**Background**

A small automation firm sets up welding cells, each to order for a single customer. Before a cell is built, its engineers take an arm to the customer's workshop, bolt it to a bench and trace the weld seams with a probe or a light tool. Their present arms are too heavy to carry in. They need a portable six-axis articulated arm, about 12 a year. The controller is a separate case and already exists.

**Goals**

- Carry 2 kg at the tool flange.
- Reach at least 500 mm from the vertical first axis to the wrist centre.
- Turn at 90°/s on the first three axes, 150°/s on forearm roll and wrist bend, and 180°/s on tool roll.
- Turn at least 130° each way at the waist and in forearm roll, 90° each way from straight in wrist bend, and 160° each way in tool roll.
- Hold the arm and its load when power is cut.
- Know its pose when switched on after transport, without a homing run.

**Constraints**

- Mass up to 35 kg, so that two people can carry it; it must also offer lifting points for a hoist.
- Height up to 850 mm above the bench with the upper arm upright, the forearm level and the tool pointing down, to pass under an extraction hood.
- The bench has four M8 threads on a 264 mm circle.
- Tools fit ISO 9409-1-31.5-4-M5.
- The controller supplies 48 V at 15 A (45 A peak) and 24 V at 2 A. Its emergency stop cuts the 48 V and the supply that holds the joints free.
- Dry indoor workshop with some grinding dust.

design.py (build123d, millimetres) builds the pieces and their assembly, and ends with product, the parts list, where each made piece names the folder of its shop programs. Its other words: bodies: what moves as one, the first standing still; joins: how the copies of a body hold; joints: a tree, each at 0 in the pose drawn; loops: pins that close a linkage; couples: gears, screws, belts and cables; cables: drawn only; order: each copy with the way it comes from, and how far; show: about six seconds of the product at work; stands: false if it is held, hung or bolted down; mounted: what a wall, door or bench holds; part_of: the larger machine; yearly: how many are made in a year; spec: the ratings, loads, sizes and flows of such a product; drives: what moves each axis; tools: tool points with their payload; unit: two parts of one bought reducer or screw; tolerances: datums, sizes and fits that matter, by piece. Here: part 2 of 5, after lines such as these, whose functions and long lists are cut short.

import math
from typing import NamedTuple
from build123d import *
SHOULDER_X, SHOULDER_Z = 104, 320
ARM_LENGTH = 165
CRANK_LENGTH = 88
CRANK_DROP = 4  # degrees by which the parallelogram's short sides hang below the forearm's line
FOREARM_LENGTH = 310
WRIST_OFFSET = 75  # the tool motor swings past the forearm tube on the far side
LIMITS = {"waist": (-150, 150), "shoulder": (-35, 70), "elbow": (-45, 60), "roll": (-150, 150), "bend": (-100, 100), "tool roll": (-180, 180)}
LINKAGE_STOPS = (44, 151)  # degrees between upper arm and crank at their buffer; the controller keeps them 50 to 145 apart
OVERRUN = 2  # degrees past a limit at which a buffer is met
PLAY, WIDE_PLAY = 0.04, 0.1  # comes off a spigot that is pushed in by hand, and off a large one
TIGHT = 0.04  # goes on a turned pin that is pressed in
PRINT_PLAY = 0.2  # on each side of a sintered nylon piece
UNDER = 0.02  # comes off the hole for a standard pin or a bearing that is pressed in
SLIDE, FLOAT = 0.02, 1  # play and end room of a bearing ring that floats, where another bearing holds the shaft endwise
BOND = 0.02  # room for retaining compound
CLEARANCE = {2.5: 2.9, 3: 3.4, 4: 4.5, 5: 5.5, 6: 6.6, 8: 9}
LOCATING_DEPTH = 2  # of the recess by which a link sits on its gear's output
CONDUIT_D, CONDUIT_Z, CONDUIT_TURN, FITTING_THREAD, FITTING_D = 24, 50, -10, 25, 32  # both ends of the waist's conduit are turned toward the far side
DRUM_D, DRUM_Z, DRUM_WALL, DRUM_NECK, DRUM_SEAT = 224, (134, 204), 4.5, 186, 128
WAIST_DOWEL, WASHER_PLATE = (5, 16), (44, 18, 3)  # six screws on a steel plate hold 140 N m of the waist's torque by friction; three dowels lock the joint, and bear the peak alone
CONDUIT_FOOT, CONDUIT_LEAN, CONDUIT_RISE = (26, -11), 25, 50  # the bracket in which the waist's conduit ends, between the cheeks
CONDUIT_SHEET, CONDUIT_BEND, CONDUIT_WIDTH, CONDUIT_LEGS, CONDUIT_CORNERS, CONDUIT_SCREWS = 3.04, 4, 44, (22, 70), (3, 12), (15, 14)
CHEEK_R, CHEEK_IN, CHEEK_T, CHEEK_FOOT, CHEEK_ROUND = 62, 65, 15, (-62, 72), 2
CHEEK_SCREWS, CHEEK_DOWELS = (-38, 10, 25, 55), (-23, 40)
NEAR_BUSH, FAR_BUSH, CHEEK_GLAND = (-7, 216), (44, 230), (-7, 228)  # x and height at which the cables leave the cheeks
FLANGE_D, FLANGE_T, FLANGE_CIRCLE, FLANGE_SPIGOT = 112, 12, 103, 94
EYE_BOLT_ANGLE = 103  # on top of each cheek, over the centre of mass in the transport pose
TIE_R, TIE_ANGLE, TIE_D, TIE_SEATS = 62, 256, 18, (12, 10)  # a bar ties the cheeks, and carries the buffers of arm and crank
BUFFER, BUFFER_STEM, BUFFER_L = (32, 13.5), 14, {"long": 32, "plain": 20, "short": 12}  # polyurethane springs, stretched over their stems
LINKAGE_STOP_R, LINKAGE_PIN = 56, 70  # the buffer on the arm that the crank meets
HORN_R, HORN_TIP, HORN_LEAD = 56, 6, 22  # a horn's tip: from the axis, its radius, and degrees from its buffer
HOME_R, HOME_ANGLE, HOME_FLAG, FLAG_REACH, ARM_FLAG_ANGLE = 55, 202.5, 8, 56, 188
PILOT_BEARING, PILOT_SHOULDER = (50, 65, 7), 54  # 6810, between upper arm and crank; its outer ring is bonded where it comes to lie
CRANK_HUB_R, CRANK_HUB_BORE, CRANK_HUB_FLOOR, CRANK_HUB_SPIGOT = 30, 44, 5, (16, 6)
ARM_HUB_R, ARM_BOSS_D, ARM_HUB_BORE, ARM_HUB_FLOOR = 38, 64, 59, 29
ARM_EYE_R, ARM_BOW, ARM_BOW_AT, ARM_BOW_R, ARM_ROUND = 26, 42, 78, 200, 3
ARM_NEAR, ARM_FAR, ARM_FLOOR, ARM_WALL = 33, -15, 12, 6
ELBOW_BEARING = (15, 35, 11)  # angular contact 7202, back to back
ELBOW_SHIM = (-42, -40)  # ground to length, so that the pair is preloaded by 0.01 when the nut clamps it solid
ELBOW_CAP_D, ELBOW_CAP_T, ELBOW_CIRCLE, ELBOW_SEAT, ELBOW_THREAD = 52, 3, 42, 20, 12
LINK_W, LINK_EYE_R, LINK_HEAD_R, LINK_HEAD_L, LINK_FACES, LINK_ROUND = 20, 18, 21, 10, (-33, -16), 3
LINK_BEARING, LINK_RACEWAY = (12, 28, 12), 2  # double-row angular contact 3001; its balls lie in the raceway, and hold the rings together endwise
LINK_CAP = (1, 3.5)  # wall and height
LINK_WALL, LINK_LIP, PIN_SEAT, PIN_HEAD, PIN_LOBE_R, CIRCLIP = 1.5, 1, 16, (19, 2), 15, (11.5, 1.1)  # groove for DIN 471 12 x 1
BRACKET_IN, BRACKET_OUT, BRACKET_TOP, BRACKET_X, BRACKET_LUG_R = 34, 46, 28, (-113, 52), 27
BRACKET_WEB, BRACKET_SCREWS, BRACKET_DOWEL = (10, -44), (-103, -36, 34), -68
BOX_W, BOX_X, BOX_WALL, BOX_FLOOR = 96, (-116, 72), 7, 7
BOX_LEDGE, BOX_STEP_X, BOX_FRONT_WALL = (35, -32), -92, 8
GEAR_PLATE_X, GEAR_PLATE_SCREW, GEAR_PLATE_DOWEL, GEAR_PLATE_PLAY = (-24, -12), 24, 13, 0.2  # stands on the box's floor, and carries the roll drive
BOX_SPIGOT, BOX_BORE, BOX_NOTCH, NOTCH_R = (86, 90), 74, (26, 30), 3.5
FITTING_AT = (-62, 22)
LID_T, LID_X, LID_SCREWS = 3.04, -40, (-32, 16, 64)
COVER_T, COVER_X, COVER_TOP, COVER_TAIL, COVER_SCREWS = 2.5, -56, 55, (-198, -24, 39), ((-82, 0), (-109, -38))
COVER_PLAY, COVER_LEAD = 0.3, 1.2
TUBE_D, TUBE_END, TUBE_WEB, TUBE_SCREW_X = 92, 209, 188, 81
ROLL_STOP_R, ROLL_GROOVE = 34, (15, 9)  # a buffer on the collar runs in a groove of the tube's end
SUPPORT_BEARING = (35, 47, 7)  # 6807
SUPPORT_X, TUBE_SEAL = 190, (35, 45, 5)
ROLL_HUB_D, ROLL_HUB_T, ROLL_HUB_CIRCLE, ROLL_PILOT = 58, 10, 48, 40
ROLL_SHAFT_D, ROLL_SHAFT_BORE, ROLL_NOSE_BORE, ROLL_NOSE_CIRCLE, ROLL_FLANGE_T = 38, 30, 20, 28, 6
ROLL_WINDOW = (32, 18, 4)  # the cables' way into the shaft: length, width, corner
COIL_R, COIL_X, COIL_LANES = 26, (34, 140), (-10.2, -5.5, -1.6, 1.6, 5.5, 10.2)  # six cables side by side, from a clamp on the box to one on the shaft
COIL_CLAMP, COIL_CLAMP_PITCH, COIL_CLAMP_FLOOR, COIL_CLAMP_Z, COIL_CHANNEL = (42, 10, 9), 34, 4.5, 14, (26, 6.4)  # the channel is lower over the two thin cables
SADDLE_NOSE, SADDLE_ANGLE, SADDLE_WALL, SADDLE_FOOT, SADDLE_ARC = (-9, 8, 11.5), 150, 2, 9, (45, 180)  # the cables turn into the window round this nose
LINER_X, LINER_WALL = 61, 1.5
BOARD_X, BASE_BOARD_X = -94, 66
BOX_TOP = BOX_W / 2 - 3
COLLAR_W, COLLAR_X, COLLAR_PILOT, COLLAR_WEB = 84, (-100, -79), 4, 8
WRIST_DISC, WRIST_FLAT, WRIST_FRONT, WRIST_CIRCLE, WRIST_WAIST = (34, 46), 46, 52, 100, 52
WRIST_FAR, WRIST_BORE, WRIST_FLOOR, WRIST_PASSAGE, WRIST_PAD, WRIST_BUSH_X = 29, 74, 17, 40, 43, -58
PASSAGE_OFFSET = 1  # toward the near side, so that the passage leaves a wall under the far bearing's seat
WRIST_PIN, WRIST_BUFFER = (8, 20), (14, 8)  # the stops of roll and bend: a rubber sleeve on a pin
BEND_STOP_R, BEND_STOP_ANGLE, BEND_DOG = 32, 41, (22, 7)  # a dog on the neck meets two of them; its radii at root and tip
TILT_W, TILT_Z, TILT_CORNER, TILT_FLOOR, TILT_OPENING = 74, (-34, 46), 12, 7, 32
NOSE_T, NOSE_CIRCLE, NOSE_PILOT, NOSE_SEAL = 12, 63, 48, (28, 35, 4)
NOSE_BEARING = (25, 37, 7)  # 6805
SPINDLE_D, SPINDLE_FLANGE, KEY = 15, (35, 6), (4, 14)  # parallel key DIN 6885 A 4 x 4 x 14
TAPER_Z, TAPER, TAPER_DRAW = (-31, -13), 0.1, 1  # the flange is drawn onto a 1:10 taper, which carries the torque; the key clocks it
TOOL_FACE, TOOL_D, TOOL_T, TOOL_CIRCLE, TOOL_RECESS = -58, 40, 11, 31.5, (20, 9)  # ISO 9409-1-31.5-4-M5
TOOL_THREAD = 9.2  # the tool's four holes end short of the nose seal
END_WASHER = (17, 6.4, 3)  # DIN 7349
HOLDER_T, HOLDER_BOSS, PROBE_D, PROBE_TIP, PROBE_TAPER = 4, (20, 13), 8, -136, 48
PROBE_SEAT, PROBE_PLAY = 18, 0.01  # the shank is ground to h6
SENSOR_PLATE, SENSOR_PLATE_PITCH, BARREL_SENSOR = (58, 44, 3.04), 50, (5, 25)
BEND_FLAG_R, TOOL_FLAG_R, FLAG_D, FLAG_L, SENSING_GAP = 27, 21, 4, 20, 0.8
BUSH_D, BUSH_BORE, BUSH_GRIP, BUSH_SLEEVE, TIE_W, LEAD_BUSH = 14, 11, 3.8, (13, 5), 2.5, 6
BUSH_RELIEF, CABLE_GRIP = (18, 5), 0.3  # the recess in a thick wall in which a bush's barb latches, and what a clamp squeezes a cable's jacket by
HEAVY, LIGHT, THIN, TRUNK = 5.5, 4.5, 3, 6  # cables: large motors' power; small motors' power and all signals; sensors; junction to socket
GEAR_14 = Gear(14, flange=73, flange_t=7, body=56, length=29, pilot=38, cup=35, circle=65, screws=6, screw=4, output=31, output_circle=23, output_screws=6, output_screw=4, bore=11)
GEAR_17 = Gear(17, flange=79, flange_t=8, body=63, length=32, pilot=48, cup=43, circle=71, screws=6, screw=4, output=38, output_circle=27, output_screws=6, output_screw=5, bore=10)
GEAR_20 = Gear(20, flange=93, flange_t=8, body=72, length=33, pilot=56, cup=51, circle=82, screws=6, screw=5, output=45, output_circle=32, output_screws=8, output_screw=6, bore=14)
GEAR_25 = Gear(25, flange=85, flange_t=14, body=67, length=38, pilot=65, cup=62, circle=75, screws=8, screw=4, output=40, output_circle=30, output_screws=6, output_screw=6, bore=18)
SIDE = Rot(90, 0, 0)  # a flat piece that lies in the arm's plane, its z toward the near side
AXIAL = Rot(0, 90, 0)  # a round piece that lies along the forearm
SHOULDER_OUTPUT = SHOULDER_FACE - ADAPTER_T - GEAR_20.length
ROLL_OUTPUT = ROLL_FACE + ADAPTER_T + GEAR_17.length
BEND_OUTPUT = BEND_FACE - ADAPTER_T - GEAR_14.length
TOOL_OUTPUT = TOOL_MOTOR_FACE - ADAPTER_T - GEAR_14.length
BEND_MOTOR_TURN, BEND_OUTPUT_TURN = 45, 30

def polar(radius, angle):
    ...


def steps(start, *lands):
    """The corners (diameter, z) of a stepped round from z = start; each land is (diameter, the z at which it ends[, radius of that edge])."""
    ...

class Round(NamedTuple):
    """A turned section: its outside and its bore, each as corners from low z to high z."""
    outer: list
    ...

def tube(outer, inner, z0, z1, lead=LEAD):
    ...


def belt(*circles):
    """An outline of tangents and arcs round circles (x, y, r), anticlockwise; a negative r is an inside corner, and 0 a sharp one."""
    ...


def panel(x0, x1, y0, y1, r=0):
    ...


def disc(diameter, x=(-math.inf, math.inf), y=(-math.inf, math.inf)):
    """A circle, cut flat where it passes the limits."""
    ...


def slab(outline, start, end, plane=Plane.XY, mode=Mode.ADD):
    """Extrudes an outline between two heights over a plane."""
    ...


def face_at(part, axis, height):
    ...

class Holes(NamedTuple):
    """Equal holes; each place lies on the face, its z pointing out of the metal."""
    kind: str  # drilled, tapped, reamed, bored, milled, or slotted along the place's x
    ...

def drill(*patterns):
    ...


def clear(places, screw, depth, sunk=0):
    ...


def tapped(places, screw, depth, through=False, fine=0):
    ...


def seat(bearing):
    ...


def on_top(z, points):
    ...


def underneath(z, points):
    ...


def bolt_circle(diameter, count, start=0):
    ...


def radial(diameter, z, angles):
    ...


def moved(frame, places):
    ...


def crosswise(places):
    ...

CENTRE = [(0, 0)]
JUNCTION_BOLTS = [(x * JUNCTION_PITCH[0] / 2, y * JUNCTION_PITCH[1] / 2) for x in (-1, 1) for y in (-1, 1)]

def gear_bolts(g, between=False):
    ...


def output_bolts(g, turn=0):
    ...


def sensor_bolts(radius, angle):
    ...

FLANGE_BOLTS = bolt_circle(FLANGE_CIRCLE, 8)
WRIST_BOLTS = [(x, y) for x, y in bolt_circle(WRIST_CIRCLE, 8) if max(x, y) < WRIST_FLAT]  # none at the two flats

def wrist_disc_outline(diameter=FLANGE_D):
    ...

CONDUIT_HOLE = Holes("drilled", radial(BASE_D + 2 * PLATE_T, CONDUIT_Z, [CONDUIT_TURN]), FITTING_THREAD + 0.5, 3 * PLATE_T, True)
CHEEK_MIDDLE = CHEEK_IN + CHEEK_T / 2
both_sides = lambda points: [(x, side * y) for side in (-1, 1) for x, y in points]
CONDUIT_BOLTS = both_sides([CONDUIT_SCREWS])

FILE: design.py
WASHER_RING = tube(*WASHER_PLATE[:2], 0, WASHER_PLATE[2], 0.3)
WASHER_HOLES = clear(on_top(WASHER_PLATE[2], output_bolts(GEAR_25)), GEAR_25.output_screw, WASHER_PLATE[2])


def make_washer_plate():
    """Spreads the load of the waist's six screws over the deck, and shuts the dowels in."""
    with BuildPart() as plate:
        revolve(WASHER_RING.sketch(), Axis.Z)
        drill(WASHER_HOLES)
    return plate.part


CONDUIT_FACE = Rot(0, -90 - CONDUIT_LEAN, 0)  # the back of the bracket's upright; its x runs up from the deck
CONDUIT_BRACKET_HOLES = {"screws": clear(on_top(CONDUIT_SHEET, CONDUIT_BOLTS), 4, CONDUIT_SHEET),
                         "fitting": CONDUIT_HOLE._replace(places=[CONDUIT_FACE * Pos(CONDUIT_RISE, 0, 0)], depth=CONDUIT_SHEET)}
CONDUIT_SETBACK = (CONDUIT_BEND + CONDUIT_SHEET) * math.tan(math.radians(90 - CONDUIT_LEAN) / 2)  # from the corner to where the bend begins


def conduit_leg(start, end, corner):
    half = CONDUIT_WIDTH / 2
    return belt((start, -half, 0), (end - corner, corner - half, corner), (end - corner, half - corner, corner), (start, half, 0))


def make_conduit_bracket():
    """The conduit rises to it from behind, and its cables are clamped in front."""
    foot, upright = CONDUIT_LEGS
    with BuildPart() as bracket:
        slab(conduit_leg(CONDUIT_SETBACK, foot, CONDUIT_CORNERS[0]), 0, CONDUIT_SHEET)
        revolve(face_at(bracket, Axis.X, CONDUIT_SETBACK), Axis((CONDUIT_SETBACK, 0, CONDUIT_BEND + CONDUIT_SHEET), (0, 1, 0)), 90 - CONDUIT_LEAN)
        slab(conduit_leg(CONDUIT_SETBACK, upright, CONDUIT_CORNERS[1]), -CONDUIT_SHEET, 0, Plane(CONDUIT_FACE))
        drill(*CONDUIT_BRACKET_HOLES.values())
    return bracket.part


NEAR, FAR = 1, -1
CHEEK_BOTTOM = DRUM_Z[1] - SHOULDER_Z
TIE_AT = polar(TIE_R, TIE_ANGLE)


def cheek_outline():
    return belt((CHEEK_FOOT[0] - SHOULDER_X + 6, CHEEK_BOTTOM + 3, 3), (CHEEK_FOOT[1] - SHOULDER_X - 2, CHEEK_BOTTOM + 3, 3), (*polar(CHEEK_R + 21, -77), -20), (0, 0, CHEEK_R))


def cheek_holes(side):
    outside, inside = (on_top, underneath)[::side]
    foot = lambda xs: [Pos(x - SHOULDER_X, CHEEK_BOTTOM, side * CHEEK_MIDDLE) * Rot(90, 0, 0) for x in xs]
    tie = ({"tie": Holes("bored", inside(CHEEK_IN, [TIE_AT]), BUFFER_STEM - TIGHT, TIE_SEATS[0])} if side == NEAR else
           {"tie": Holes("bored", inside(-CHEEK_IN, [TIE_AT]), BUFFER_STEM + SLIDE, TIE_SEATS[1]), "tie's screw": clear(outside(-CHEEK_IN - CHEEK_T, [TIE_AT]), 6, CHEEK_T)})
    bush, gland = ([(x - SHOULDER_X, z - SHOULDER_Z)] for x, z in (NEAR_BUSH if side == NEAR else FAR_BUSH, CHEEK_GLAND))
    conduit = {"gland": tapped(outside(-CHEEK_IN - CHEEK_T, gland), FITTING_THREAD, CHEEK_T, True, fine=1.5)} if side == FAR else {}
    return {"bore": Holes("bored", outside(side * (CHEEK_IN + CHEEK_T), CENTRE), FLANGE_SPIGOT, CHEEK_T, True),
            "bush": Holes("drilled", outside(side * (CHEEK_IN + CHEEK_T), bush), BUSH_D, CHEEK_T, True), **conduit,
            "barb": Holes("milled", inside(side * CHEEK_IN, bush), BUSH_RELIEF[0], CHEEK_T - BUSH_GRIP),
            "flange": tapped(outside(side * (CHEEK_IN + CHEEK_T), FLANGE_BOLTS), 4, 9.5),
            "sensor": tapped(inside(side * CHEEK_IN, sensor_bolts(HOME_R, HOME_ANGLE)), 3, 7), **tie,
            "eye bolt": tapped(radial(2 * CHEEK_R, side * CHEEK_MIDDLE, [EYE_BOLT_ANGLE]), 8, CHEEK_R - FLANGE_SPIGOT / 2 + 1, True),
            "foot": tapped(foot(CHEEK_SCREWS), 6, 12),
            "dowel": Holes("reamed", foot(CHEEK_DOWELS[1:]), 6, 11),
            "dowel's slot": Holes("slotted", foot(CHEEK_DOWELS[:1]), 6, 11)}


def make_cheek(side):
    with BuildPart() as cheek:
        slab(cheek_outline(), *sorted((side * CHEEK_IN, side * (CHEEK_IN + CHEEK_T))))
        fillet(face_at(cheek, Axis.Z, side * (CHEEK_IN + CHEEK_T)).edges(), CHEEK_ROUND)
        drill(*cheek_holes(side).values())
    return cheek.part


TIE_BUFFERS = (ARM_NEAR - ARM_ROUND - BUFFER_L["plain"], -BRACKET_IN)  # the shoulders on which the arm's and the crank's buffer sit
TIE_BAR = Round(steps(-CHEEK_IN - TIE_SEATS[1], (BUFFER_STEM, TIE_BUFFERS[1]), (TIE_D, TIE_BUFFERS[0]), (BUFFER_STEM, CHEEK_IN + TIE_SEATS[0])))
TIE_THREAD = tapped(underneath(-CHEEK_IN - TIE_SEATS[1], CENTRE), 6, 13)


def make_tie_bar():
    with BuildPart() as bar:
        revolve(TIE_BAR.sketch(), Axis.Z)
        drill(TIE_THREAD)
    return bar.part


# ---------------------------------------------------------------- Upper arm, crank and rear link
ARM_BOSS_TOP = SHOULDER_OUTPUT + LOCATING_DEPTH
ARM_HOLES = {"recess": Holes("bored", on_top(ARM_BOSS_TOP, CENTRE), GEAR_20.output, LOCATING_DEPTH),
             "pilot's seat": Holes("bored", underneath(ARM_FAR, CENTRE), PILOT_BEARING[1] + BOND, PILOT_BEARING[2] + FLOAT),
             "hub": Holes("milled", underneath(ARM_FAR, CENTRE), ARM_HUB_BORE, ARM_HUB_FLOOR - ARM_FAR),
             "gear": clear(underneath(ARM_HUB_FLOOR, output_bolts(GEAR_20)), GEAR_20.output_screw, SHOULDER_OUTPUT - ARM_HUB_FLOOR),
             "eye": Holes("bored", on_top(ARM_NEAR, [(0, ARM_LENGTH)]), ELBOW_BEARING[1] - 4, ARM_NEAR - ARM_FAR, True),
             "near seat": Holes("bored", on_top(ARM_NEAR, [(0, ARM_LENGTH)]), *seat(ELBOW_BEARING)),
             "far seat": Holes("bored", underneath(ARM_FAR, [(0, ARM_LENGTH)]), *seat(ELBOW_BEARING)),
             "buffer": Holes("reamed", underneath(ARM_FAR, [(0, LINKAGE_STOP_R)]), BUFFER_STEM - UNDER, LINKAGE_PIN - BUFFER_L["long"]),
             "flag": Holes("reamed", on_top(ARM_NEAR, [polar(HOME_R, ARM_FLAG_ANGLE)]), HOME_FLAG - UNDER, ARM_FLOOR)}


def horn(radius, angle, way):
    """A cradle that fits a buffer, and the tip beside it, as an outline meets them; way is 1 if the tip lies anticlockwise of the buffer."""
    return [(*polar(radius, angle), -BUFFER[0] / 2), (*polar(HORN_R, angle + way * (HORN_LEAD + (TIE_R - radius) / 3)), HORN_TIP)][::way]


def arm_outline():
    """The horns meet the buffer on the tie bar; the cheek hides them."""
    back, forward = (TIE_ANGLE + limit + way * OVERRUN for limit, way in zip(LIMITS["shoulder"], (-1, 1)))
    return belt((0, 0, ARM_HUB_R), *horn(TIE_R, forward, 1), (ARM_BOW + 17, 25, -20), (ARM_BOW - ARM_BOW_R, ARM_BOW_AT, ARM_BOW_R), (0, ARM_LENGTH, ARM_EYE_R),
                (-ARM_EYE_R - 25, 45, -25), (*polar(HOME_R, ARM_FLAG_ANGLE), HOME_FLAG), *horn(TIE_R, back, -1))


def arm_pocket():
    """Open to the far side."""
    rear, front, low = ARM_WALL - ARM_EYE_R + 9, ARM_BOW - ARM_WALL - 9, LINKAGE_STOP_R + BUFFER_STEM + 9
    return belt((rear, low, 9), (front, low, 9), (front - 7, 132, 9), (rear, 132, 9))


def make_upper_arm():
    with BuildPart() as arm:
        slab(arm_outline(), ARM_FAR, ARM_NEAR)
        fillet(face_at(arm, Axis.Z, ARM_FAR).edges() + face_at(arm, Axis.Z, ARM_NEAR).edges(), ARM_ROUND)
        slab(disc(ARM_BOSS_D), ARM_NEAR, ARM_BOSS_TOP)
        slab(arm_pocket(), ARM_FAR, ARM_NEAR - ARM_FLOOR, mode=Mode.SUBTRACT)
        drill(*ARM_HOLES.values())
    return arm.part


CRANK_T = BRACKET_OUT - BRACKET_IN
CRANK_HOLES = {"recess": Holes("bored", underneath(-BRACKET_OUT, CENTRE), GEAR_20.output, LOCATING_DEPTH),
               "hub": Holes("reamed", on_top(-BRACKET_IN, CENTRE), CRANK_HUB_SPIGOT[0], CRANK_T, True),
               "gear": clear(on_top(-BRACKET_IN, output_bolts(GEAR_20)), GEAR_20.output_screw, CRANK_T),
               "pin": Holes("reamed", underneath(-BRACKET_OUT, [(CRANK_LENGTH, 0)]), PIN_SEAT, CRANK_T, True),
               "flag": Holes("reamed", underneath(-BRACKET_OUT, [polar(HOME_R, -10)]), HOME_FLAG - UNDER, CRANK_T, True)}


def crank_outline():
    """Shank and tail each meet the buffer on the tie bar with one edge, and the buffer on the arm with the other; the cheek hides them."""
    up, down = (TIE_ANGLE - 180 - CRANK_DROP + limit + way * OVERRUN for limit, way in zip(LIMITS["elbow"], (-1, 1)))
    hub, (folded, stretched) = (0, 0, CRANK_HUB_R), LINKAGE_STOPS
    return belt(hub, *horn(LINKAGE_STOP_R, -folded, 1), (CRANK_LENGTH, 0, PIN_LOBE_R), (*polar(TIE_R, up), -BUFFER[0] / 2), hub, *horn(TIE_R, down, 1), *horn(LINKAGE_STOP_R, -stretched, -1))


def make_crank():
    with BuildPart() as crank:
        slab(crank_outline(), -BRACKET_OUT, -BRACKET_IN)
        drill(*CRANK_HOLES.values())
    return crank.part


CRANK_HUB_SEAT = CRANK_HUB_FLOOR - BRACKET_IN
CRANK_HUB = Round(steps(-BRACKET_IN - CRANK_HUB_SPIGOT[1], (CRANK_HUB_SPIGOT[0] - SLIDE, -BRACKET_IN), (PILOT_SHOULDER, ARM_FAR), (PILOT_BEARING[0], ARM_FAR + PILOT_BEARING[2])),
                  steps(-BRACKET_IN - CRANK_HUB_SPIGOT[1], (0, CRANK_HUB_SEAT), (CRANK_HUB_BORE, ARM_FAR + PILOT_BEARING[2])))
CRANK_HUB_HOLES = clear(on_top(CRANK_HUB_SEAT, output_bolts(GEAR_20)), GEAR_20.output_screw, CRANK_HUB_FLOOR)


def make_crank_hub():
    """Its bearing in the arm's hub closes the linkage's forces, which so pass by the gears' bearings and the cheeks."""
    with BuildPart() as hub:
        revolve(CRANK_HUB.sketch(), Axis.Z)
        drill(CRANK_HUB_HOLES)
    return hub.part


LINK_T = LINK_FACES[1] - LINK_FACES[0]
PIN_SHOULDER = LINK_FACES[0] + LINK_LIP
LINK_BEARING_Z = (PIN_SHOULDER, PIN_SHOULDER + FLOAT / 2)  # the lower bearing holds the link by a lip, and is held by a circlip; the upper one floats on its pin
CIRCLIP_Z = PIN_SHOULDER + LINK_BEARING[2]
LINK_HOLES = {"lower eye": Holes("milled", underneath(LINK_FACES[0], CENTRE), LINK_BEARING[1] - 4, LINK_T, True),
              "lower seat": Holes("bored", on_top(LINK_FACES[1], CENTRE), LINK_BEARING[1] - UNDER, LINK_T - LINK_LIP),
              "upper eye": Holes("milled", underneath(LINK_FACES[0], [(0, ARM_LENGTH)]), LINK_BEARING[1] - 4, LINK_T - LINK_WALL),
              "upper seat": Holes("bored", underneath(LINK_FACES[0], [(0, ARM_LENGTH)]), LINK_BEARING[1] - UNDER, LINK_BEARING_Z[1] + LINK_BEARING[2] - LINK_FACES[0])}


def link_outline():
    blend, chin = LINK_W / 2 + 12, (0, ARM_LENGTH - LINK_HEAD_L, LINK_HEAD_R)
    return belt((0, 0, LINK_EYE_R), (blend, 21, -12), (blend, chin[1] - 25, -12), chin, (0, ARM_LENGTH, LINK_HEAD_R), chin, (-blend, chin[1] - 25, -12), (-blend, 21, -12))


def make_rear_link():
    with BuildPart() as link:
        slab(link_outline(), *LINK_FACES)
        fillet(face_at(link, Axis.Z, LINK_FACES[0]).edges() + face_at(link, Axis.Z, LINK_FACES[1]).edges(), LINK_ROUND)
        drill(*LINK_HOLES.values())
    return link.part


LINK_PIN = Round(steps(-BRACKET_OUT - PIN_HEAD[1], (PIN_HEAD[0], -BRACKET_OUT), (PIN_SEAT + TIGHT, PIN_SHOULDER), (LINK_BEARING[0] - SLIDE / 2, CIRCLIP_Z + 2)), lead=0.3)


def make_link_pin():
    with BuildPart() as pin:
        revolve(LINK_PIN.sketch(), Axis.Z)
        revolve(tube(PIN_SEAT, CIRCLIP[0], CIRCLIP_Z, CIRCLIP_Z + CIRCLIP[1], 0).sketch(), Axis.Z, mode=Mode.SUBTRACT)
    return pin.part


def make_circlip():
    with BuildPart() as clip:
        revolve(Plane.XZ * panel(CIRCLIP[0] / 2, CIRCLIP[0] / 2 + 1.5, CIRCLIP_Z, CIRCLIP_Z + 1), Axis.Z, 330)
    return clip.part


def make_link_cap():
    """Shuts the lower eye, flush with the link; it is prised out to reach the circlip."""
    across, (wall, high), face = LINK_BEARING[1], LINK_CAP, LINK_FACES[1]
    with BuildPart() as cap:
        revolve(Round(steps(face - high, (across, face)), steps(face - high, (across - 2 * wall, face - wall), (0, face)), 0.3).sketch(), Axis.Z)
    return cap.part


# ---------------------------------------------------------------- Elbow
LINK_PIVOT = polar(CRANK_LENGTH, 180 + CRANK_DROP)
BRACKET_MIDDLE = (BRACKET_IN + BRACKET_OUT) / 2
BRACKET_BOLTS = both_sides([(x, BRACKET_MIDDLE) for x in BRACKET_SCREWS])
BRACKET_DOWELS = both_sides([(BRACKET_DOWEL, BRACKET_MIDDLE)])
BRACKET_LOW = -BRACKET_LUG_R
ELBOW_BOLTS = bolt_circle(ELBOW_CIRCLE, 6, 30)
BRACKET_HOLES = {"box": clear([Pos(x, BRACKET_LOW, -y) * Rot(90, 0, 0) for x, y in BRACKET_BOLTS], 5, BRACKET_TOP - BRACKET_LOW, BRACKET_TOP - BRACKET_LOW - BRACKET_WEB[0]),
                 "dowels": Holes("reamed", [Pos(x, BRACKET_TOP, -y) * Rot(-90, 0, 0) for x, y in BRACKET_DOWELS], 5 - UNDER, 8),
                 "elbow": Holes("reamed", on_top(BRACKET_OUT, CENTRE), ELBOW_SEAT, 2 * BRACKET_OUT, True),
                 "cap": tapped(on_top(BRACKET_OUT, ELBOW_BOLTS), 4, BRACKET_OUT - BRACKET_IN, True),
                 "pin": Holes("reamed", underneath(-BRACKET_OUT, [LINK_PIVOT]), PIN_SEAT, BRACKET_OUT - BRACKET_IN, True)}


def bracket_outline(side):
    """The far wall has a lobe for the link's pin."""
    rear, front = BRACKET_X
    lower = [(-66, 8, 8), (-52, -9, -12)] if side == NEAR else [(rear + 4, BRACKET_TOP - 13, 4), (rear + 4, 4, -6.5), (*LINK_PIVOT, PIN_LOBE_R), (-58, -9, -12)]
    return belt((rear + 6, BRACKET_TOP - 2, 2), (rear + 9, BRACKET_TOP - 9, 9), *lower, (-36, -5.5, -8.5), (0, 0, BRACKET_LUG_R), (front, BRACKET_TOP, 0))


def bracket_opening():
    """The web ends where the arm's eye swings."""
    return panel(BRACKET_WEB[1], BRACKET_X[1] + 10, -BRACKET_IN, BRACKET_IN, 9)


def make_elbow_bracket():
    with BuildPart() as bracket:
        slab(bracket_outline(NEAR), 0, BRACKET_OUT)
        slab(bracket_outline(FAR), -BRACKET_OUT, 0)
        slab(panel(*BRACKET_X, BRACKET_LOW, BRACKET_TOP - BRACKET_WEB[0]), -BRACKET_IN, BRACKET_IN, mode=Mode.SUBTRACT)
        slab(bracket_opening(), -BRACKET_TOP, 0, Plane.XZ, Mode.SUBTRACT)
        drill(*BRACKET_HOLES.values())
    return bracket.part


SLEEVE_END = -BRACKET_OUT - 1
ELBOW_JOURNAL = ELBOW_BEARING[0] - SLIDE / 2
ELBOW_RELIEF = (ELBOW_THREAD - 1.6, ELBOW_SHIM[1] - 3, ELBOW_SHIM[1])
ELBOW_SHAFT = Round(steps(SLEEVE_END - 9, (ELBOW_THREAD, ELBOW_SHIM[1]), (ELBOW_JOURNAL, ARM_NEAR), (ELBOW_SEAT - SLIDE, BRACKET_OUT), (ELBOW_CAP_D, BRACKET_OUT + ELBOW_CAP_T, 1)), lead=0.3)
ELBOW_SHAFT_HOLES = clear(on_top(BRACKET_OUT + ELBOW_CAP_T, ELBOW_BOLTS), 4, ELBOW_CAP_T)


def make_elbow_shaft():
    with BuildPart() as shaft:
        revolve(ELBOW_SHAFT.sketch(), Axis.Z)
        revolve(tube(ELBOW_THREAD + 1, *ELBOW_RELIEF, 0).sketch(), Axis.Z, mode=Mode.SUBTRACT)
        drill(ELBOW_SHAFT_HOLES)
    return shaft.part


ELBOW_SLEEVE = Round(steps(SLEEVE_END, (ELBOW_SEAT - BOND, ARM_FAR)), steps(SLEEVE_END, (ELBOW_THREAD + 0.2, ELBOW_SHIM[0]), (ELBOW_JOURNAL + BOND, ARM_FAR)), 0.3)  # bonded once the preload is set
ELBOW_SPACER = tube(ELBOW_JOURNAL - WIDE_PLAY, ELBOW_THREAD + 0.2, *ELBOW_SHIM, 0.1)


def make_elbow_sleeve():
    with BuildPart() as sleeve:
        revolve(ELBOW_SLEEVE.sketch(), Axis.Z)
    return sleeve.part


def make_elbow_spacer():
    with BuildPart() as spacer:
        revolve(ELBOW_SPACER.sketch(), Axis.Z)
    return spacer.part


# ---------------------------------------------------------------- Forearm
BOX_HALF = BOX_W / 2
BOX_IN = BOX_HALF - BOX_WALL
BOX_REBATE = BOX_HALF - COVER_T
FLOOR_Z = BOX_FLOOR - BOX_HALF
LID_BOLTS = both_sides([(x, BOX_HALF - 4) for x in LID_SCREWS])
TUBE_SCREW_ANGLES = (0, 90, 180, 270)
GEAR_PLATE_MIDDLE = sum(GEAR_PLATE_X) / 2
GEAR_PLATE_BOLTS, GEAR_PLATE_DOWELS = (both_sides([(GEAR_PLATE_MIDDLE, y)]) for y in (GEAR_PLATE_SCREW, GEAR_PLATE_DOWEL))
ROLL_SENSOR_X = ROLL_OUTPUT + ROLL_HUB_T / 2
FITTING_PLACE = Pos(FITTING_AT[0], BOX_REBATE, FITTING_AT[1]) * Rot(-90, 0, 0)
FITTING_SPOT = Holes("milled", [FITTING_PLACE * Pos(0, 0, COVER_T)], FITTING_D + 2, COVER_T)
BOX_CLAMP = Pos(COIL_X[0], BOX_IN, COIL_CLAMP_Z) * SIDE
COIL_CLAMP_BOLTS = bolt_circle(COIL_CLAMP_PITCH, 2)
cover_places = lambda half: [Pos(x, -side * half, z) * Rot(90 * side, 0, 0) for side in (NEAR, FAR) for x, z in COVER_SCREWS]
BOX_HOLES = {"plate": Holes("drilled", underneath(-BOX_HALF, GEAR_PLATE_BOLTS), CLEARANCE[5], BOX_FLOOR, True, countersink=11.2),
             "plate's dowels": Holes("reamed", underneath(-BOX_HALF, GEAR_PLATE_DOWELS), 5 - UNDER, BOX_FLOOR, True),
             "bracket": tapped(underneath(-BOX_HALF, BRACKET_BOLTS), 5, 11.3),
             "dowel": Holes("reamed", underneath(-BOX_HALF, BRACKET_DOWELS[:1]), 5, 9),
             "dowel's slot": Holes("slotted", crosswise(underneath(-BOX_HALF, BRACKET_DOWELS[1:])), 5, 9),
             "board": tapped(underneath(-BOX_HALF, [(BOARD_X + x, y) for x, y in JUNCTION_BOLTS]), 3, BOX_FLOOR, True),
             "sensor": tapped(underneath(-BOX_HALF, sensor_bolts(ROLL_SENSOR_X, 0)), 3, BOX_FLOOR, True),
             "lid": tapped(on_top(BOX_TOP, LID_BOLTS), 3, 7),
             "cover": tapped(cover_places(BOX_REBATE), 3, BOX_REBATE - BOX_LEDGE[0], True),
             "clamp": clear(moved(BOX_CLAMP, underneath(-BOX_WALL, COIL_CLAMP_BOLTS)), 3, BOX_WALL),
             "fitting": tapped([FITTING_PLACE], FITTING_THREAD, BOX_WALL, True, fine=1.5),
             "tube": tapped(moved(AXIAL, radial(BOX_SPIGOT[0], TUBE_SCREW_X, TUBE_SCREW_ANGLES)), 5, 8, True)}
BOX_DIAGONAL, BOX_FRONT = math.ceil(math.hypot(BOX_W, BOX_W)), BOX_X[1] - BOX_FRONT_WALL
BOX_SECTION = Round([(BOX_DIAGONAL, BOX_X[0], 0), (BOX_DIAGONAL, BOX_X[1], 0), *steps(BOX_X[1], (BOX_SPIGOT[0] - WIDE_PLAY, BOX_SPIGOT[1]))],
                    [(0, BOX_X[0]), (0, BOX_FRONT - 4), (BOX_BORE, BOX_FRONT - 4), (BOX_BORE, BOX_SPIGOT[1])])


def box_pocket(half):
    """Open to the rear; the motor lies behind the gear plate, and the cables coil ahead of it."""
    return panel(BOX_X[0] - 10, BOX_FRONT, -half, half, 9)

def make_forearm_box():
    with BuildPart() as box:
        slab(panel(BOX_X[0], BOX_SPIGOT[1], -BOX_HALF, BOX_HALF), -BOX_HALF, BOX_TOP)
        revolve(AXIAL * BOX_SECTION.sketch(), Axis.X, mode=Mode.INTERSECT)
        for half, floor in ((BOX_IN, BOX_LEDGE[1]), (BOX_LEDGE[0], FLOOR_Z)):
            slab(box_pocket(half), floor, BOX_TOP, mode=Mode.SUBTRACT)
        slab(panel(BOX_X[0], BOX_STEP_X, -BOX_HALF, BOX_HALF), BOX_LEDGE[1], BOX_TOP, mode=Mode.SUBTRACT)
        for side in (-1, 1):
            slab(panel(BOX_X[0], COVER_X, *sorted((side * BOX_REBATE, side * BOX_HALF))), -BOX_HALF, BOX_TOP, mode=Mode.SUBTRACT)
        drill(FITTING_SPOT, *BOX_HOLES.values())
    return box.part


GEAR_PLATE_HOLES = {"bore": Holes("bored", moved(Rot(0, -90, 0), on_top(-GEAR_PLATE_X[0], CENTRE)), GEAR_17.body, GEAR_PLATE_X[1] - GEAR_PLATE_X[0], True),
                    "gear": tapped(moved(Rot(0, -90, 0), on_top(-GEAR_PLATE_X[0], gear_bolts(GEAR_17))), GEAR_17.screw, GEAR_PLATE_X[1] - GEAR_PLATE_X[0], True),
                    "foot": tapped(underneath(FLOOR_Z, GEAR_PLATE_BOLTS), 5, 11),
                    "dowel": Holes("reamed", underneath(FLOOR_Z, GEAR_PLATE_DOWELS[:1]), 5, 6),
                    "dowel's slot": Holes("slotted", crosswise(underneath(FLOOR_Z, GEAR_PLATE_DOWELS[1:])), 5, 6)}


def gear_plate_outline():
    """Its lower corners clear the box's ledges; the cables pass in notches of the upper ones."""
    half, foot, top, (notch, low) = BOX_IN - GEAR_PLATE_PLAY, BOX_LEDGE[0] - 5, BOX_TOP - GEAR_PLATE_PLAY, BOX_NOTCH
    side = [(foot, FLOOR_Z, 0), (half, -18, 0), (half, low, 0), (notch + NOTCH_R, low + NOTCH_R, -NOTCH_R), (notch, top, 0)]
    return belt(*side, *[(-y, z, r) for y, z, r in side[::-1]])


def make_gear_plate():
    with BuildPart() as plate:
        slab(gear_plate_outline(), *GEAR_PLATE_X, Plane.YZ)
        drill(*GEAR_PLATE_HOLES.values())
    return plate.part


LID_HOLES = Holes("drilled", on_top(LID_T, LID_BOLTS), CLEARANCE[3], LID_T, True, countersink=6.7)


def lid_outline():
    return panel(LID_X, BOX_X[1], -BOX_HALF, BOX_HALF, 1)


def make_lid():
    with BuildPart() as lid:
        slab(lid_outline(), 0, LID_T)
        drill(LID_HOLES)
    return lid.part


COVER_HOLES = clear(cover_places(BOX_HALF), 3, COVER_T)


def cover_outline(inset):
    """The tail in side view; it runs on past the cover's front edge, where it is cut off."""
    (tail, chin, brow), knee = COVER_TAIL, BOX_X[0] - 5
    r, front = 8 - inset, LID_X + 10
    return belt((tail + 8, chin + 6, r), (knee + 1, 8 - BOX_HALF, r), (front, inset - BOX_HALF, 0), (front, BOX_TOP + 1.5 - inset, 0), (COVER_X + 4, BOX_TOP + 7.5, -6 - inset),
                (COVER_X - 14, COVER_TOP - 8, r), (tail + 17, COVER_TOP - 13, r), (tail + 8, brow - 3, r))


def make_tail_cover():
    wall, gap, inside = COVER_T - 0.2, COVER_PLAY, BOX_REBATE + COVER_PLAY
    mouth = [(COVER_X - gap - 3 * COVER_LEAD, inside, 0), (COVER_X - gap, inside + COVER_LEAD, 0), (0, inside + COVER_LEAD, 0)]
    with BuildPart() as cover:
        slab(cover_outline(0), -BOX_HALF, BOX_HALF, Plane.XZ)
        fillet([edge for y in (-BOX_HALF, BOX_HALF) for edge in face_at(cover, Axis.Y, y).edges() if edge.center().X < LID_X + 9], 2)
        slab(cover_outline(wall), -inside, inside, Plane.XZ, Mode.SUBTRACT)
        slab(panel(BOX_X[0] - gap, 0, -BOX_HALF, BOX_TOP), -inside, inside, Plane.XZ, Mode.SUBTRACT)
        slab(belt(*[(x, -y, r) for x, y, r in mouth], *mouth[::-1]), -BOX_HALF, BOX_TOP, mode=Mode.SUBTRACT)
        slab(belt((COVER_X - gap, -BOX_W, 0), (0, -BOX_W, 0), (0, BOX_W, 0), (LID_X - gap, BOX_W, 0), (LID_X - gap, BOX_TOP, 0), (COVER_X - gap, BOX_TOP, 0)), -BOX_W, BOX_W, Plane.XZ, Mode.SUBTRACT)
        slab(belt((*FITTING_AT, FITTING_SPOT.d / 2), (0, FITTING_AT[1], FITTING_SPOT.d / 2)), -BOX_W, -BOX_IN, Plane.XZ, Mode.SUBTRACT)
        drill(COVER_HOLES)
    return cover.part


FOREARM_TUBE = Round(steps(BOX_X[1], (TUBE_D, TUBE_END)),
                     steps(BOX_X[1], (BOX_SPIGOT[0], TUBE_WEB), (SUPPORT_BEARING[1] + SLIDE, SUPPORT_X + SUPPORT_BEARING[2] + FLOAT), (SUPPORT_BEARING[1] - 4, TUBE_END - TUBE_SEAL[2]),
                           (TUBE_SEAL[1], TUBE_END)))
TUBE_HOLES = clear(radial(TUBE_D, TUBE_SCREW_X, TUBE_SCREW_ANGLES), 5, 6)


def roll_groove():
    reach = LIMITS["roll"][1] + OVERRUN / 2  # the buffer's play makes up the rest
    with BuildSketch() as groove:
        SlotArc(CenterArc((0, 0), ROLL_STOP_R, 180 - reach, 2 * reach), ROLL_GROOVE[0])
    return groove.sketch


def make_forearm_tube():
    with BuildPart() as forearm:
        revolve(FOREARM_TUBE.sketch(), Axis.Z)
        slab(roll_groove(), TUBE_END - ROLL_GROOVE[1], TUBE_END, mode=Mode.SUBTRACT)
        drill(TUBE_HOLES)
    return forearm.part


ROLL_HUB_FACE = ROLL_OUTPUT + ROLL_HUB_T
ROLL_FLANGE_Z = ROLL_HUB_FACE + LOCATING_DEPTH
ROLL_HUB = Round(steps(ROLL_OUTPUT - LOCATING_DEPTH, (ROLL_HUB_D, ROLL_FLANGE_Z)),
                 steps(ROLL_OUTPUT - LOCATING_DEPTH, (GEAR_17.output, ROLL_OUTPUT), (0, ROLL_HUB_FACE), (ROLL_PILOT, ROLL_FLANGE_Z)))  # its web shuts the gear's bore
ROLL_BOLTS = bolt_circle(ROLL_HUB_CIRCLE, 6, 30)
ROLL_HUB_HOLES = {"gear": clear(on_top(ROLL_HUB_FACE, output_bolts(GEAR_17)), GEAR_17.output_screw, ROLL_HUB_T, 5.5),
                  "shaft": tapped(on_top(ROLL_FLANGE_Z, ROLL_BOLTS), 4, ROLL_HUB_T + 2 * LOCATING_DEPTH, True),
                  "flag": tapped(radial(ROLL_HUB_D, ROLL_SENSOR_X, [0]), 4, 7.1)}


def make_roll_hub():
    with BuildPart() as hub:
        revolve(ROLL_HUB.sketch(), Axis.Z)
        drill(*ROLL_HUB_HOLES.values())
    return hub.part


ROLL_SHAFT_END = FOREARM_LENGTH + COLLAR_X[0] + COLLAR_PILOT
ROLL_BORE_END = SUPPORT_X - 10
ROLL_SHAFT = Round(steps(ROLL_HUB_FACE + 0.3, (ROLL_PILOT - PLAY, ROLL_FLANGE_Z), (ROLL_HUB_D, ROLL_FLANGE_Z + ROLL_FLANGE_T), (ROLL_SHAFT_D, SUPPORT_X),
                         (SUPPORT_BEARING[0], SUPPORT_X + SUPPORT_BEARING[2] + 1), (SUPPORT_BEARING[0] - PLAY, ROLL_SHAFT_END)),
                   [*steps(ROLL_HUB_FACE + 0.3, (ROLL_SHAFT_BORE, ROLL_BORE_END)), (ROLL_NOSE_BORE, ROLL_BORE_END, 0), (ROLL_NOSE_BORE, ROLL_SHAFT_END)])
NOSE_BOLTS = bolt_circle(ROLL_NOSE_CIRCLE, 6)
ROLL_SHAFT_HOLES = {"hub": clear(on_top(ROLL_FLANGE_Z + ROLL_FLANGE_T, ROLL_BOLTS), 4, ROLL_FLANGE_T), "wrist": tapped(on_top(ROLL_SHAFT_END, NOSE_BOLTS), 4, 10),
                    "saddle": tapped([place for x, _ in COIL_CLAMP_BOLTS for place in radial(ROLL_SHAFT_D, COIL_X[1] + x, [SADDLE_ANGLE + 90])], 3, 5, True)}


def roll_window(play=0):
    length, width, corner = ROLL_WINDOW
    return panel(play - length / 2, length / 2 - play, play - width / 2, width / 2 - play, corner - play)


WINDOW_PLANE = Plane(AXIAL.inverse() * Pos(COIL_X[1], 0, 0))


def make_roll_shaft():
    with BuildPart() as shaft:
        revolve(ROLL_SHAFT.sketch(), Axis.Z)
        slab(roll_window(), 0, ROLL_SHAFT_D, WINDOW_PLANE, Mode.SUBTRACT)
        drill(*ROLL_SHAFT_HOLES.values())
    return shaft.part


SEAT_HEIGHT = Vector(SADDLE_NOSE[:2]).dot(Vector(polar(1, SADDLE_ANGLE))) + SADDLE_NOSE[2]
SADDLE_SEAT = Rot(SADDLE_ANGLE - 90, 0, 0) * Pos(0, 0, SEAT_HEIGHT)  # the flat that runs into the nose; the clamp stands on it
SADDLE_HOLES = clear(moved(SADDLE_SEAT, on_top(0, COIL_CLAMP_BOLTS)), 3, SEAT_HEIGHT - ROLL_SHAFT_BORE / 2)


def make_cable_saddle():
    """Lines the shaft's window all round, and turns the cables into it at three diameters' radius; its plug takes their pull off the screws."""
    half, (y, z, nose), heel = COIL_CLAMP[0] / 2, SADDLE_NOSE, (SADDLE_SEAT * Pos(0, -COIL_CLAMP[1] / 2, -SADDLE_WALL)).position
    with BuildSketch() as shell:
        add(belt((0, 0, ROLL_SHAFT_D / 2 + SADDLE_WALL), SADDLE_NOSE, (heel.Y, heel.Z, SADDLE_WALL)))
        add(belt((0, 0, 0), *[(*polar(ROLL_SHAFT_D, angle), 0) for angle in (SADDLE_ARC[0], sum(SADDLE_ARC) / 2, SADDLE_ARC[1])]), mode=Mode.INTERSECT)
        Circle(ROLL_SHAFT_D / 2, mode=Mode.SUBTRACT)
    with BuildSketch() as throat:
        add(panel(y - nose / 3, y + nose + LIGHT + 0.5, z, ROLL_SHAFT_D))
        add(Pos(y, z) * disc(2 * nose), mode=Mode.SUBTRACT)
    with BuildPart() as saddle:
        slab(shell.sketch, -half, half, Plane.YZ)
        slab(roll_window(PRINT_PLAY), SADDLE_FOOT, ROLL_SHAFT_D / 2)
        slab(throat.sketch, -COIL_CHANNEL[0] / 2, COIL_CHANNEL[0] / 2, Plane.YZ, Mode.SUBTRACT)
        drill(SADDLE_HOLES)
    return saddle.part


def make_coil_clamp():
    """Its feet stop on the seat when the cables are squeezed; its edges are rounded where they leave. The pockets take nuts on the box, and the screws' heads on the shaft."""
    length, width, high = COIL_CLAMP
    with BuildPart() as clamp:
        slab(panel(-length / 2, length / 2, -width / 2, width / 2, 2), 0, high)
        slab(panel(-COIL_CHANNEL[0] / 2, COIL_CHANNEL[0] / 2, -width, width), 0, high, mode=Mode.SUBTRACT)
        for span, d in zip(COIL_CHANNEL, (LIGHT, THIN)):
            low = d - CABLE_GRIP
            slab(belt((2 - width / 2, low + 2, 2), (width / 2 - 2, low + 2, 2), (width / 2, high, 0), (-width / 2, high, 0)), -span / 2, span / 2, Plane.YZ)
        for x, y in COIL_CLAMP_BOLTS:
            slab(Pos(x, y) * Rot(0, 0, 30) * hexagon(SMALL_NUT[1] + PRINT_PLAY), COIL_CLAMP_FLOOR, high, mode=Mode.SUBTRACT)
        drill(clear(on_top(COIL_CLAMP_FLOOR, COIL_CLAMP_BOLTS), 3, COIL_CLAMP_FLOOR))
    return clamp.part


def make_coil_liner():
    """The coil opens toward this smooth sleeve, and meets no screw hole, joint or edge; its collars lie between the box's spigot and the tube's web."""
    outside, collar = BOX_BORE - 2 * PRINT_PLAY, BOX_SPIGOT[0] - 2 * PRINT_PLAY
    inside, rear, front = outside - 2 * LINER_WALL, BOX_SPIGOT[1] + PRINT_PLAY, TUBE_WEB - PRINT_PLAY
    with BuildPart() as liner:
        revolve(Round(steps(LINER_X, (outside, rear), (collar, rear + LINER_WALL), (outside, front - LINER_WALL), (collar, front)),
                      [(inside, LINER_X, 0.8), (inside, front)], 0.3).sketch(), Axis.Z)
    return liner.part


# ---------------------------------------------------------------- Wrist
COLLAR_HALF = COLLAR_W / 2
COLLAR_SEAT = COLLAR_X[0] + COLLAR_PILOT + COLLAR_WEB
SENSOR_PLATE_BOLTS = bolt_circle(SENSOR_PLATE_PITCH, 2)
BEND_PLATE = Pos(WRIST_PAD, 0, 0) * AXIAL * Rot(0, 0, 90)
TOOL_PLATE = Pos(0, TILT_W / 2, 0) * Rot(-90, 0, 90)
WRIST_PIN_SEAT = WRIST_PIN[1] - WRIST_BUFFER[1]
BEND_BEARING_Y = WRIST_FAR - FLOAT  # its face toward the tilt body
WRIST_HOLES = {"bore": Holes("bored", moved(SIDE, on_top(WRIST_DISC[1], CENTRE)), WRIST_BORE, WRIST_DISC[1] + WRIST_FLOOR),
               "flange": tapped(moved(SIDE, on_top(WRIST_DISC[1], WRIST_BOLTS)), 4, WRIST_DISC[1] - WRIST_DISC[0] + 1.5),
               "shoulder": Holes("bored", moved(SIDE, underneath(-WRIST_FAR, CENTRE)), SUPPORT_BEARING[1] - 4, WRIST_FAR - WRIST_FLOOR, True),
               "seat": Holes("bored", moved(SIDE, underneath(-WRIST_FAR, CENTRE)), SUPPORT_BEARING[1] + SLIDE, SUPPORT_BEARING[2] + 2 * FLOAT),
               "bend stops": Holes("reamed", moved(SIDE, underneath(-WRIST_FAR, [polar(BEND_STOP_R, way * BEND_STOP_ANGLE) for way in (-1, 1)])), WRIST_PIN[0] - UNDER, WRIST_FAR - WRIST_FLOOR, True),
               "roll stop": Holes("reamed", moved(AXIAL, underneath(COLLAR_X[0], [(-ROLL_STOP_R, 0)])), WRIST_PIN[0] - UNDER, WRIST_PIN_SEAT),
               "pilot": Holes("bored", moved(AXIAL, underneath(COLLAR_X[0], CENTRE)), SUPPORT_BEARING[0], COLLAR_PILOT),
               "cables": Holes("drilled", moved(AXIAL, underneath(COLLAR_X[0] + COLLAR_PILOT, CENTRE)), ROLL_NOSE_BORE - 1, COLLAR_WEB, True),
               "shaft": clear(moved(AXIAL, underneath(COLLAR_X[0] + COLLAR_PILOT, NOSE_BOLTS)), 4, COLLAR_WEB),
               "passage": Holes("drilled", [Pos(0, -PASSAGE_OFFSET, 0) * BEND_PLATE], WRIST_PASSAGE, WRIST_PAD - COLLAR_SEAT),
               "plate": tapped(moved(BEND_PLATE, on_top(0, SENSOR_PLATE_BOLTS)), 3, 7),
               "bushes": Holes("drilled", on_top(WRIST_WAIST / 2, [(WRIST_BUSH_X, 0)]) + underneath(-WRIST_WAIST / 2, [(WRIST_BUSH_X, 0)]), BUSH_D, WRIST_WAIST / 4, True)}
WRIST_RELIEFS = Holes("drilled", [place * Pos(0, 0, -BUSH_GRIP) for place in WRIST_HOLES["bushes"].places], *BUSH_RELIEF, True)  # flat seats for the barbs, in the round passage


def wrist_side_outline():
    """The collar's flat side and the disc under the flange."""
    blend = -math.sqrt((FLANGE_D / 2 + 9.1) ** 2 - (COLLAR_HALF + 9) ** 2)
    with BuildSketch() as outline:
        add(belt((COLLAR_X[0], -COLLAR_HALF, 0), (blend, -COLLAR_HALF - 9, -9), (0, 0, FLANGE_D / 2), (blend, COLLAR_HALF + 9, -9), (COLLAR_X[0], COLLAR_HALF, 0)))
        add(panel(-FLANGE_D, WRIST_FRONT, -FLANGE_D, WRIST_FLAT), mode=Mode.INTERSECT)
    return outline.sketch


def wrist_body_outline():
    """Behind the disc: collar plate, waist and barrel, with a pad for the sensor plate."""
    waist, barrel, pad = WRIST_WAIST / 2 + 9, (0, 0, COLLAR_HALF), SENSOR_PLATE[1] / 2
    blend = -math.sqrt((COLLAR_HALF + 9.1) ** 2 - waist ** 2)
    lower = [(COLLAR_X[0], -COLLAR_HALF, 0), (COLLAR_X[1], -COLLAR_HALF, 0), (COLLAR_X[1] + 9, -waist, -9), (blend, -waist, -9), barrel, (WRIST_PAD, -pad, 0)]
    return belt(*lower, *[(x, -y, r) for x, y, r in lower[::-1]])


def collar_outline():
    return panel(*COLLAR_X, -COLLAR_HALF, COLLAR_HALF)


def make_wrist_housing():
    with BuildPart() as housing:
        slab(wrist_side_outline(), WRIST_DISC[0], COLLAR_HALF, Plane.XZ)
        slab(wrist_disc_outline(), COLLAR_HALF, WRIST_DISC[1], Plane.XZ)
        slab(wrist_body_outline(), -WRIST_FAR, WRIST_DISC[0], Plane.XZ)
        slab(collar_outline(), -COLLAR_HALF, -WRIST_FAR, Plane.XZ)
        drill(*WRIST_HOLES.values(), WRIST_RELIEFS)
    return housing.part


NECK_END = WRIST_OFFSET + BEND_OUTPUT + LOCATING_DEPTH
NECK_SHOULDER = (SUPPORT_BEARING[0] + 4, WRIST_OFFSET - BEND_BEARING_Y)
NECK_LEAD, DOG_FACE = SUPPORT_BEARING[0] - 0.5, WRIST_OFFSET - WRIST_FAR - FLOAT
NECK_JOURNAL = -NECK_SHOULDER[1] - SUPPORT_BEARING[2] - 1  # the bearing slides up to here, and is pressed on over a cone
NECK = Round(steps(-NECK_END, (NECK_LEAD, NECK_JOURNAL - 1)) + steps(NECK_JOURNAL, (SUPPORT_BEARING[0], -NECK_SHOULDER[1]), (NECK_SHOULDER[0], -DOG_FACE)),
             steps(-NECK_END, (GEAR_14.output, LOCATING_DEPTH - NECK_END), (0, -DOG_FACE)))  # along y
NECK_SEAT = TILT_W / 2 - 1
NOSE_RING_BOLTS = bolt_circle(NOSE_CIRCLE, 4, 45)
TILT_HOLES = {"bore": Holes("bored", on_top(TILT_Z[1], CENTRE), GEAR_14.body, TILT_Z[1] - TILT_Z[0] - TILT_FLOOR),
              "gear": tapped(on_top(TILT_Z[1], bolt_circle(GEAR_14.circle, GEAR_14.screws, 90)), GEAR_14.screw, 9.5),
              "pilot": Holes("bored", underneath(TILT_Z[0], CENTRE), NOSE_PILOT, TILT_FLOOR, True),
              "nose": tapped(underneath(TILT_Z[0], NOSE_RING_BOLTS), 4, 10),
              "neck": clear(moved(SIDE, on_top(NECK_END - LOCATING_DEPTH, output_bolts(GEAR_14, BEND_OUTPUT_TURN))), 4, NECK_END - LOCATING_DEPTH - NECK_SEAT),
              "opening": Holes("milled", [TOOL_PLATE], TILT_OPENING, TILT_W / 2 + NECK_SEAT),
              "plate": tapped(moved(TOOL_PLATE, on_top(0, SENSOR_PLATE_BOLTS)), 3, 6.5),
              "flag": tapped(moved(SIDE, radial(NECK_LEAD, WRIST_OFFSET, [0])), FLAG_D, NECK_LEAD / 2 - BEND_FLAG_R + FLAG_L + 1.5)}  # the flag is a set screw, set to its sensor and locked with threadlocker


def tilt_outline():
    half, inset = TILT_W / 2, TILT_W / 2 - TILT_CORNER
    return belt((-half, -half, 0), (half, -half, 0), (inset, inset, TILT_CORNER), (-inset, inset, TILT_CORNER))


def dog_outline():
    return belt((0, 0, BEND_DOG[0]), (0, BEND_STOP_R, BEND_DOG[1]))


def make_tilt_body():
    with BuildPart() as body:
        slab(tilt_outline(), *TILT_Z)
        slab(dog_outline(), TILT_W / 2, DOG_FACE, Plane.XZ)
        revolve(SIDE.inverse() * NECK.sketch(), Axis.Y)
        drill(*TILT_HOLES.values())
    return body.part


NOSE_BOTTOM, NOSE_TOP = TILT_Z[0] - NOSE_T, TILT_Z[0] + LOCATING_DEPTH
NOSE_BEARING_Z = NOSE_TOP - NOSE_BEARING[2]
NOSE_RING = Round(steps(NOSE_BOTTOM, (TILT_W, TILT_Z[0]), (NOSE_PILOT - 2 * PLAY, NOSE_TOP)),
                  steps(NOSE_BOTTOM, (NOSE_SEAL[1], NOSE_BOTTOM + NOSE_SEAL[2]), (NOSE_BEARING[1] - 4, NOSE_BEARING_Z - FLOAT), (NOSE_BEARING[1] + SLIDE, NOSE_TOP)))
NOSE_RING_HOLES = clear(underneath(NOSE_BOTTOM, NOSE_RING_BOLTS), 4, NOSE_T, 4.2)


def make_nose_ring():
    with BuildPart() as ring:
        revolve(NOSE_RING.sketch(), Axis.Z)
        drill(NOSE_RING_HOLES)
    return ring.part


TOOL_FLOOR, WASHER_Z = TOOL_FACE + TOOL_RECESS[1], TAPER_Z[0] - TAPER_DRAW
TAPER_END = SPINDLE_D - TAPER * (TAPER_Z[1] - TAPER_Z[0])
SPINDLE_TOP = TOOL_OUTPUT + LOCATING_DEPTH
KEY_Z, KEY_FLOOR = sum(TAPER_Z) / 2, 4.5
SPINDLE = Round([(TAPER_END, TAPER_Z[0]), *steps(TAPER_Z[1], (SPINDLE_D, TOOL_OUTPUT - SPINDLE_FLANGE[1]), (SPINDLE_FLANGE[0], SPINDLE_TOP))],
                steps(TAPER_Z[0], (0, TOOL_OUTPUT), (GEAR_14.output, SPINDLE_TOP)))
SPINDLE_HOLES = {"gear": clear(on_top(TOOL_OUTPUT, output_bolts(GEAR_14)), GEAR_14.output_screw, SPINDLE_FLANGE[1]),
                 "end": tapped(underneath(TAPER_Z[0], CENTRE), 6, 14),
                 "flag": Holes("reamed", radial(SPINDLE_D, 0, [90]), FLAG_D - UNDER, SPINDLE_D, True)}


def key_outline(width=KEY[0] - UNDER):
    """The keyseat is P9."""
    return belt((0, KEY_Z - (KEY[1] - KEY[0]) / 2, width / 2), (0, KEY_Z + (KEY[1] - KEY[0]) / 2, width / 2))


def make_spindle():
    with BuildPart() as spindle:
        revolve(SPINDLE.sketch(), Axis.Z)
        slab(key_outline(), -SPINDLE_D, -KEY_FLOOR, Plane.XZ, Mode.SUBTRACT)
        drill(*SPINDLE_HOLES.values())
    return spindle.part


def make_key():
    with BuildPart() as key:
        slab(key_outline(KEY[0]), -KEY_FLOOR - KEY[0], -KEY_FLOOR, Plane.XZ)
    return key.part


TOOL_FLANGE = Round(steps(TOOL_FACE, (TOOL_D, TOOL_FACE + TOOL_T), (NOSE_SEAL[0], NOSE_BEARING_Z), (NOSE_BEARING[0], NOSE_TOP + 1)) + steps(NOSE_TOP + 2, (NOSE_BEARING[0] - 0.5, TAPER_Z[1])),
                    [*steps(TOOL_FACE, (TOOL_RECESS[0], TOOL_FLOOR), (END_WASHER[0] + 1, WASHER_Z)), (TAPER_END - TAPER * TAPER_DRAW, WASHER_Z), (SPINDLE_D, TAPER_Z[1])])
TOOL_BOLTS, TOOL_DOWEL, KEYWAY_TO = bolt_circle(TOOL_CIRCLE, 4, 45), [(TOOL_CIRCLE / 2, 0)], KEY_FLOOR + KEY[0] + 0.2
TOOL_FLANGE_HOLES = {"tool": tapped(underneath(TOOL_FACE, TOOL_BOLTS), 5, TOOL_THREAD), "dowel": Holes("reamed", underneath(TOOL_FACE, TOOL_DOWEL), 5, 6.5)}


def make_tool_flange():
    with BuildPart() as flange:
        revolve(TOOL_FLANGE.sketch(), Axis.Z)
        slab(panel(-KEY[0] / 2, KEY[0] / 2, 0, KEYWAY_TO), WASHER_Z, TAPER_Z[1], mode=Mode.SUBTRACT)
        drill(*TOOL_FLANGE_HOLES.values())
    return flange.part


HOLDER_END = TOOL_FACE - HOLDER_BOSS[1]
PROBE_TOP = HOLDER_END + PROBE_SEAT
TOOL_HOLDER = Round(steps(HOLDER_END, (HOLDER_BOSS[0], TOOL_FACE - HOLDER_T), (TOOL_D, TOOL_FACE), (TOOL_RECESS[0] - SLIDE, TOOL_FLOOR - 0.5)))
HOLDER_HOLES = {"flange": clear(underneath(TOOL_FACE - HOLDER_T, TOOL_BOLTS), 5, HOLDER_T),
                "dowel": Holes("reamed", underneath(TOOL_FACE - HOLDER_T, TOOL_DOWEL), 5 - UNDER, HOLDER_T, True),
                "probe": Holes("reamed", underneath(HOLDER_END, CENTRE), PROBE_D, PROBE_SEAT),
                "set screw": tapped(radial(HOLDER_BOSS[0], HOLDER_END + 4.5, [180]), 4, HOLDER_BOSS[0] / 2 - 2, True)}


def make_tool_holder():
    with BuildPart() as holder:
        revolve(TOOL_HOLDER.sketch(), Axis.Z)
        drill(*HOLDER_HOLES.values())
    return holder.part


PROBE = Round([(2, PROBE_TIP, 0), (PROBE_D - PROBE_PLAY, PROBE_TIP + PROBE_TAPER), (PROBE_D - PROBE_PLAY, PROBE_TOP)])


def make_probe():
    with BuildPart() as probe:
        revolve(PROBE.sketch(), Axis.Z)
    return probe.part


SENSOR_PLATE_HOLES = {"screws": clear(on_top(SENSOR_PLATE[2], SENSOR_PLATE_BOLTS), 3, SENSOR_PLATE[2]),
                      "sensor": clear(on_top(SENSOR_PLATE[2], CENTRE), BARREL_SENSOR[0], SENSOR_PLATE[2])}


def sensor_plate_outline():
    return panel(-SENSOR_PLATE[0] / 2, SENSOR_PLATE[0] / 2, -SENSOR_PLATE[1] / 2, SENSOR_PLATE[1] / 2, 5)


def make_sensor_plate():
    with BuildPart() as plate:
        slab(sensor_plate_outline(), 0, SENSOR_PLATE[2])
        drill(*SENSOR_PLATE_HOLES.values())
    return plate.part


# ---------------------------------------------------------------- Standard parts
UP = (Align.CENTER, Align.CENTER, Align.MIN)
DOWN = (Align.CENTER, Align.CENTER, Align.MAX)
HEADS = {"ISO4762": {2.5: (4.5, 2.5, 2), 3: (5.5, 3, 2.5), 4: (7, 4, 3), 5: (8.5, 5, 4), 6: (10, 6, 5), 8: (13, 8, 6)},  # across, high, key
         "ISO7380": {2.5: (4.7, 1.4, 1.5), 3: (5.7, 1.65, 2), 4: (7.6, 2.2, 2.5), 5: (9.5, 2.75, 3)},
         "ISO10642": {3: (6.7, 0, 2), 5: (11.2, 0, 3)}, "ISO4026": {4: (4, 0, 2)}, "ISO4017": {8: (13, 5.3, 13)}}
SMALL_NUT = (3, 5.5, 2.4)
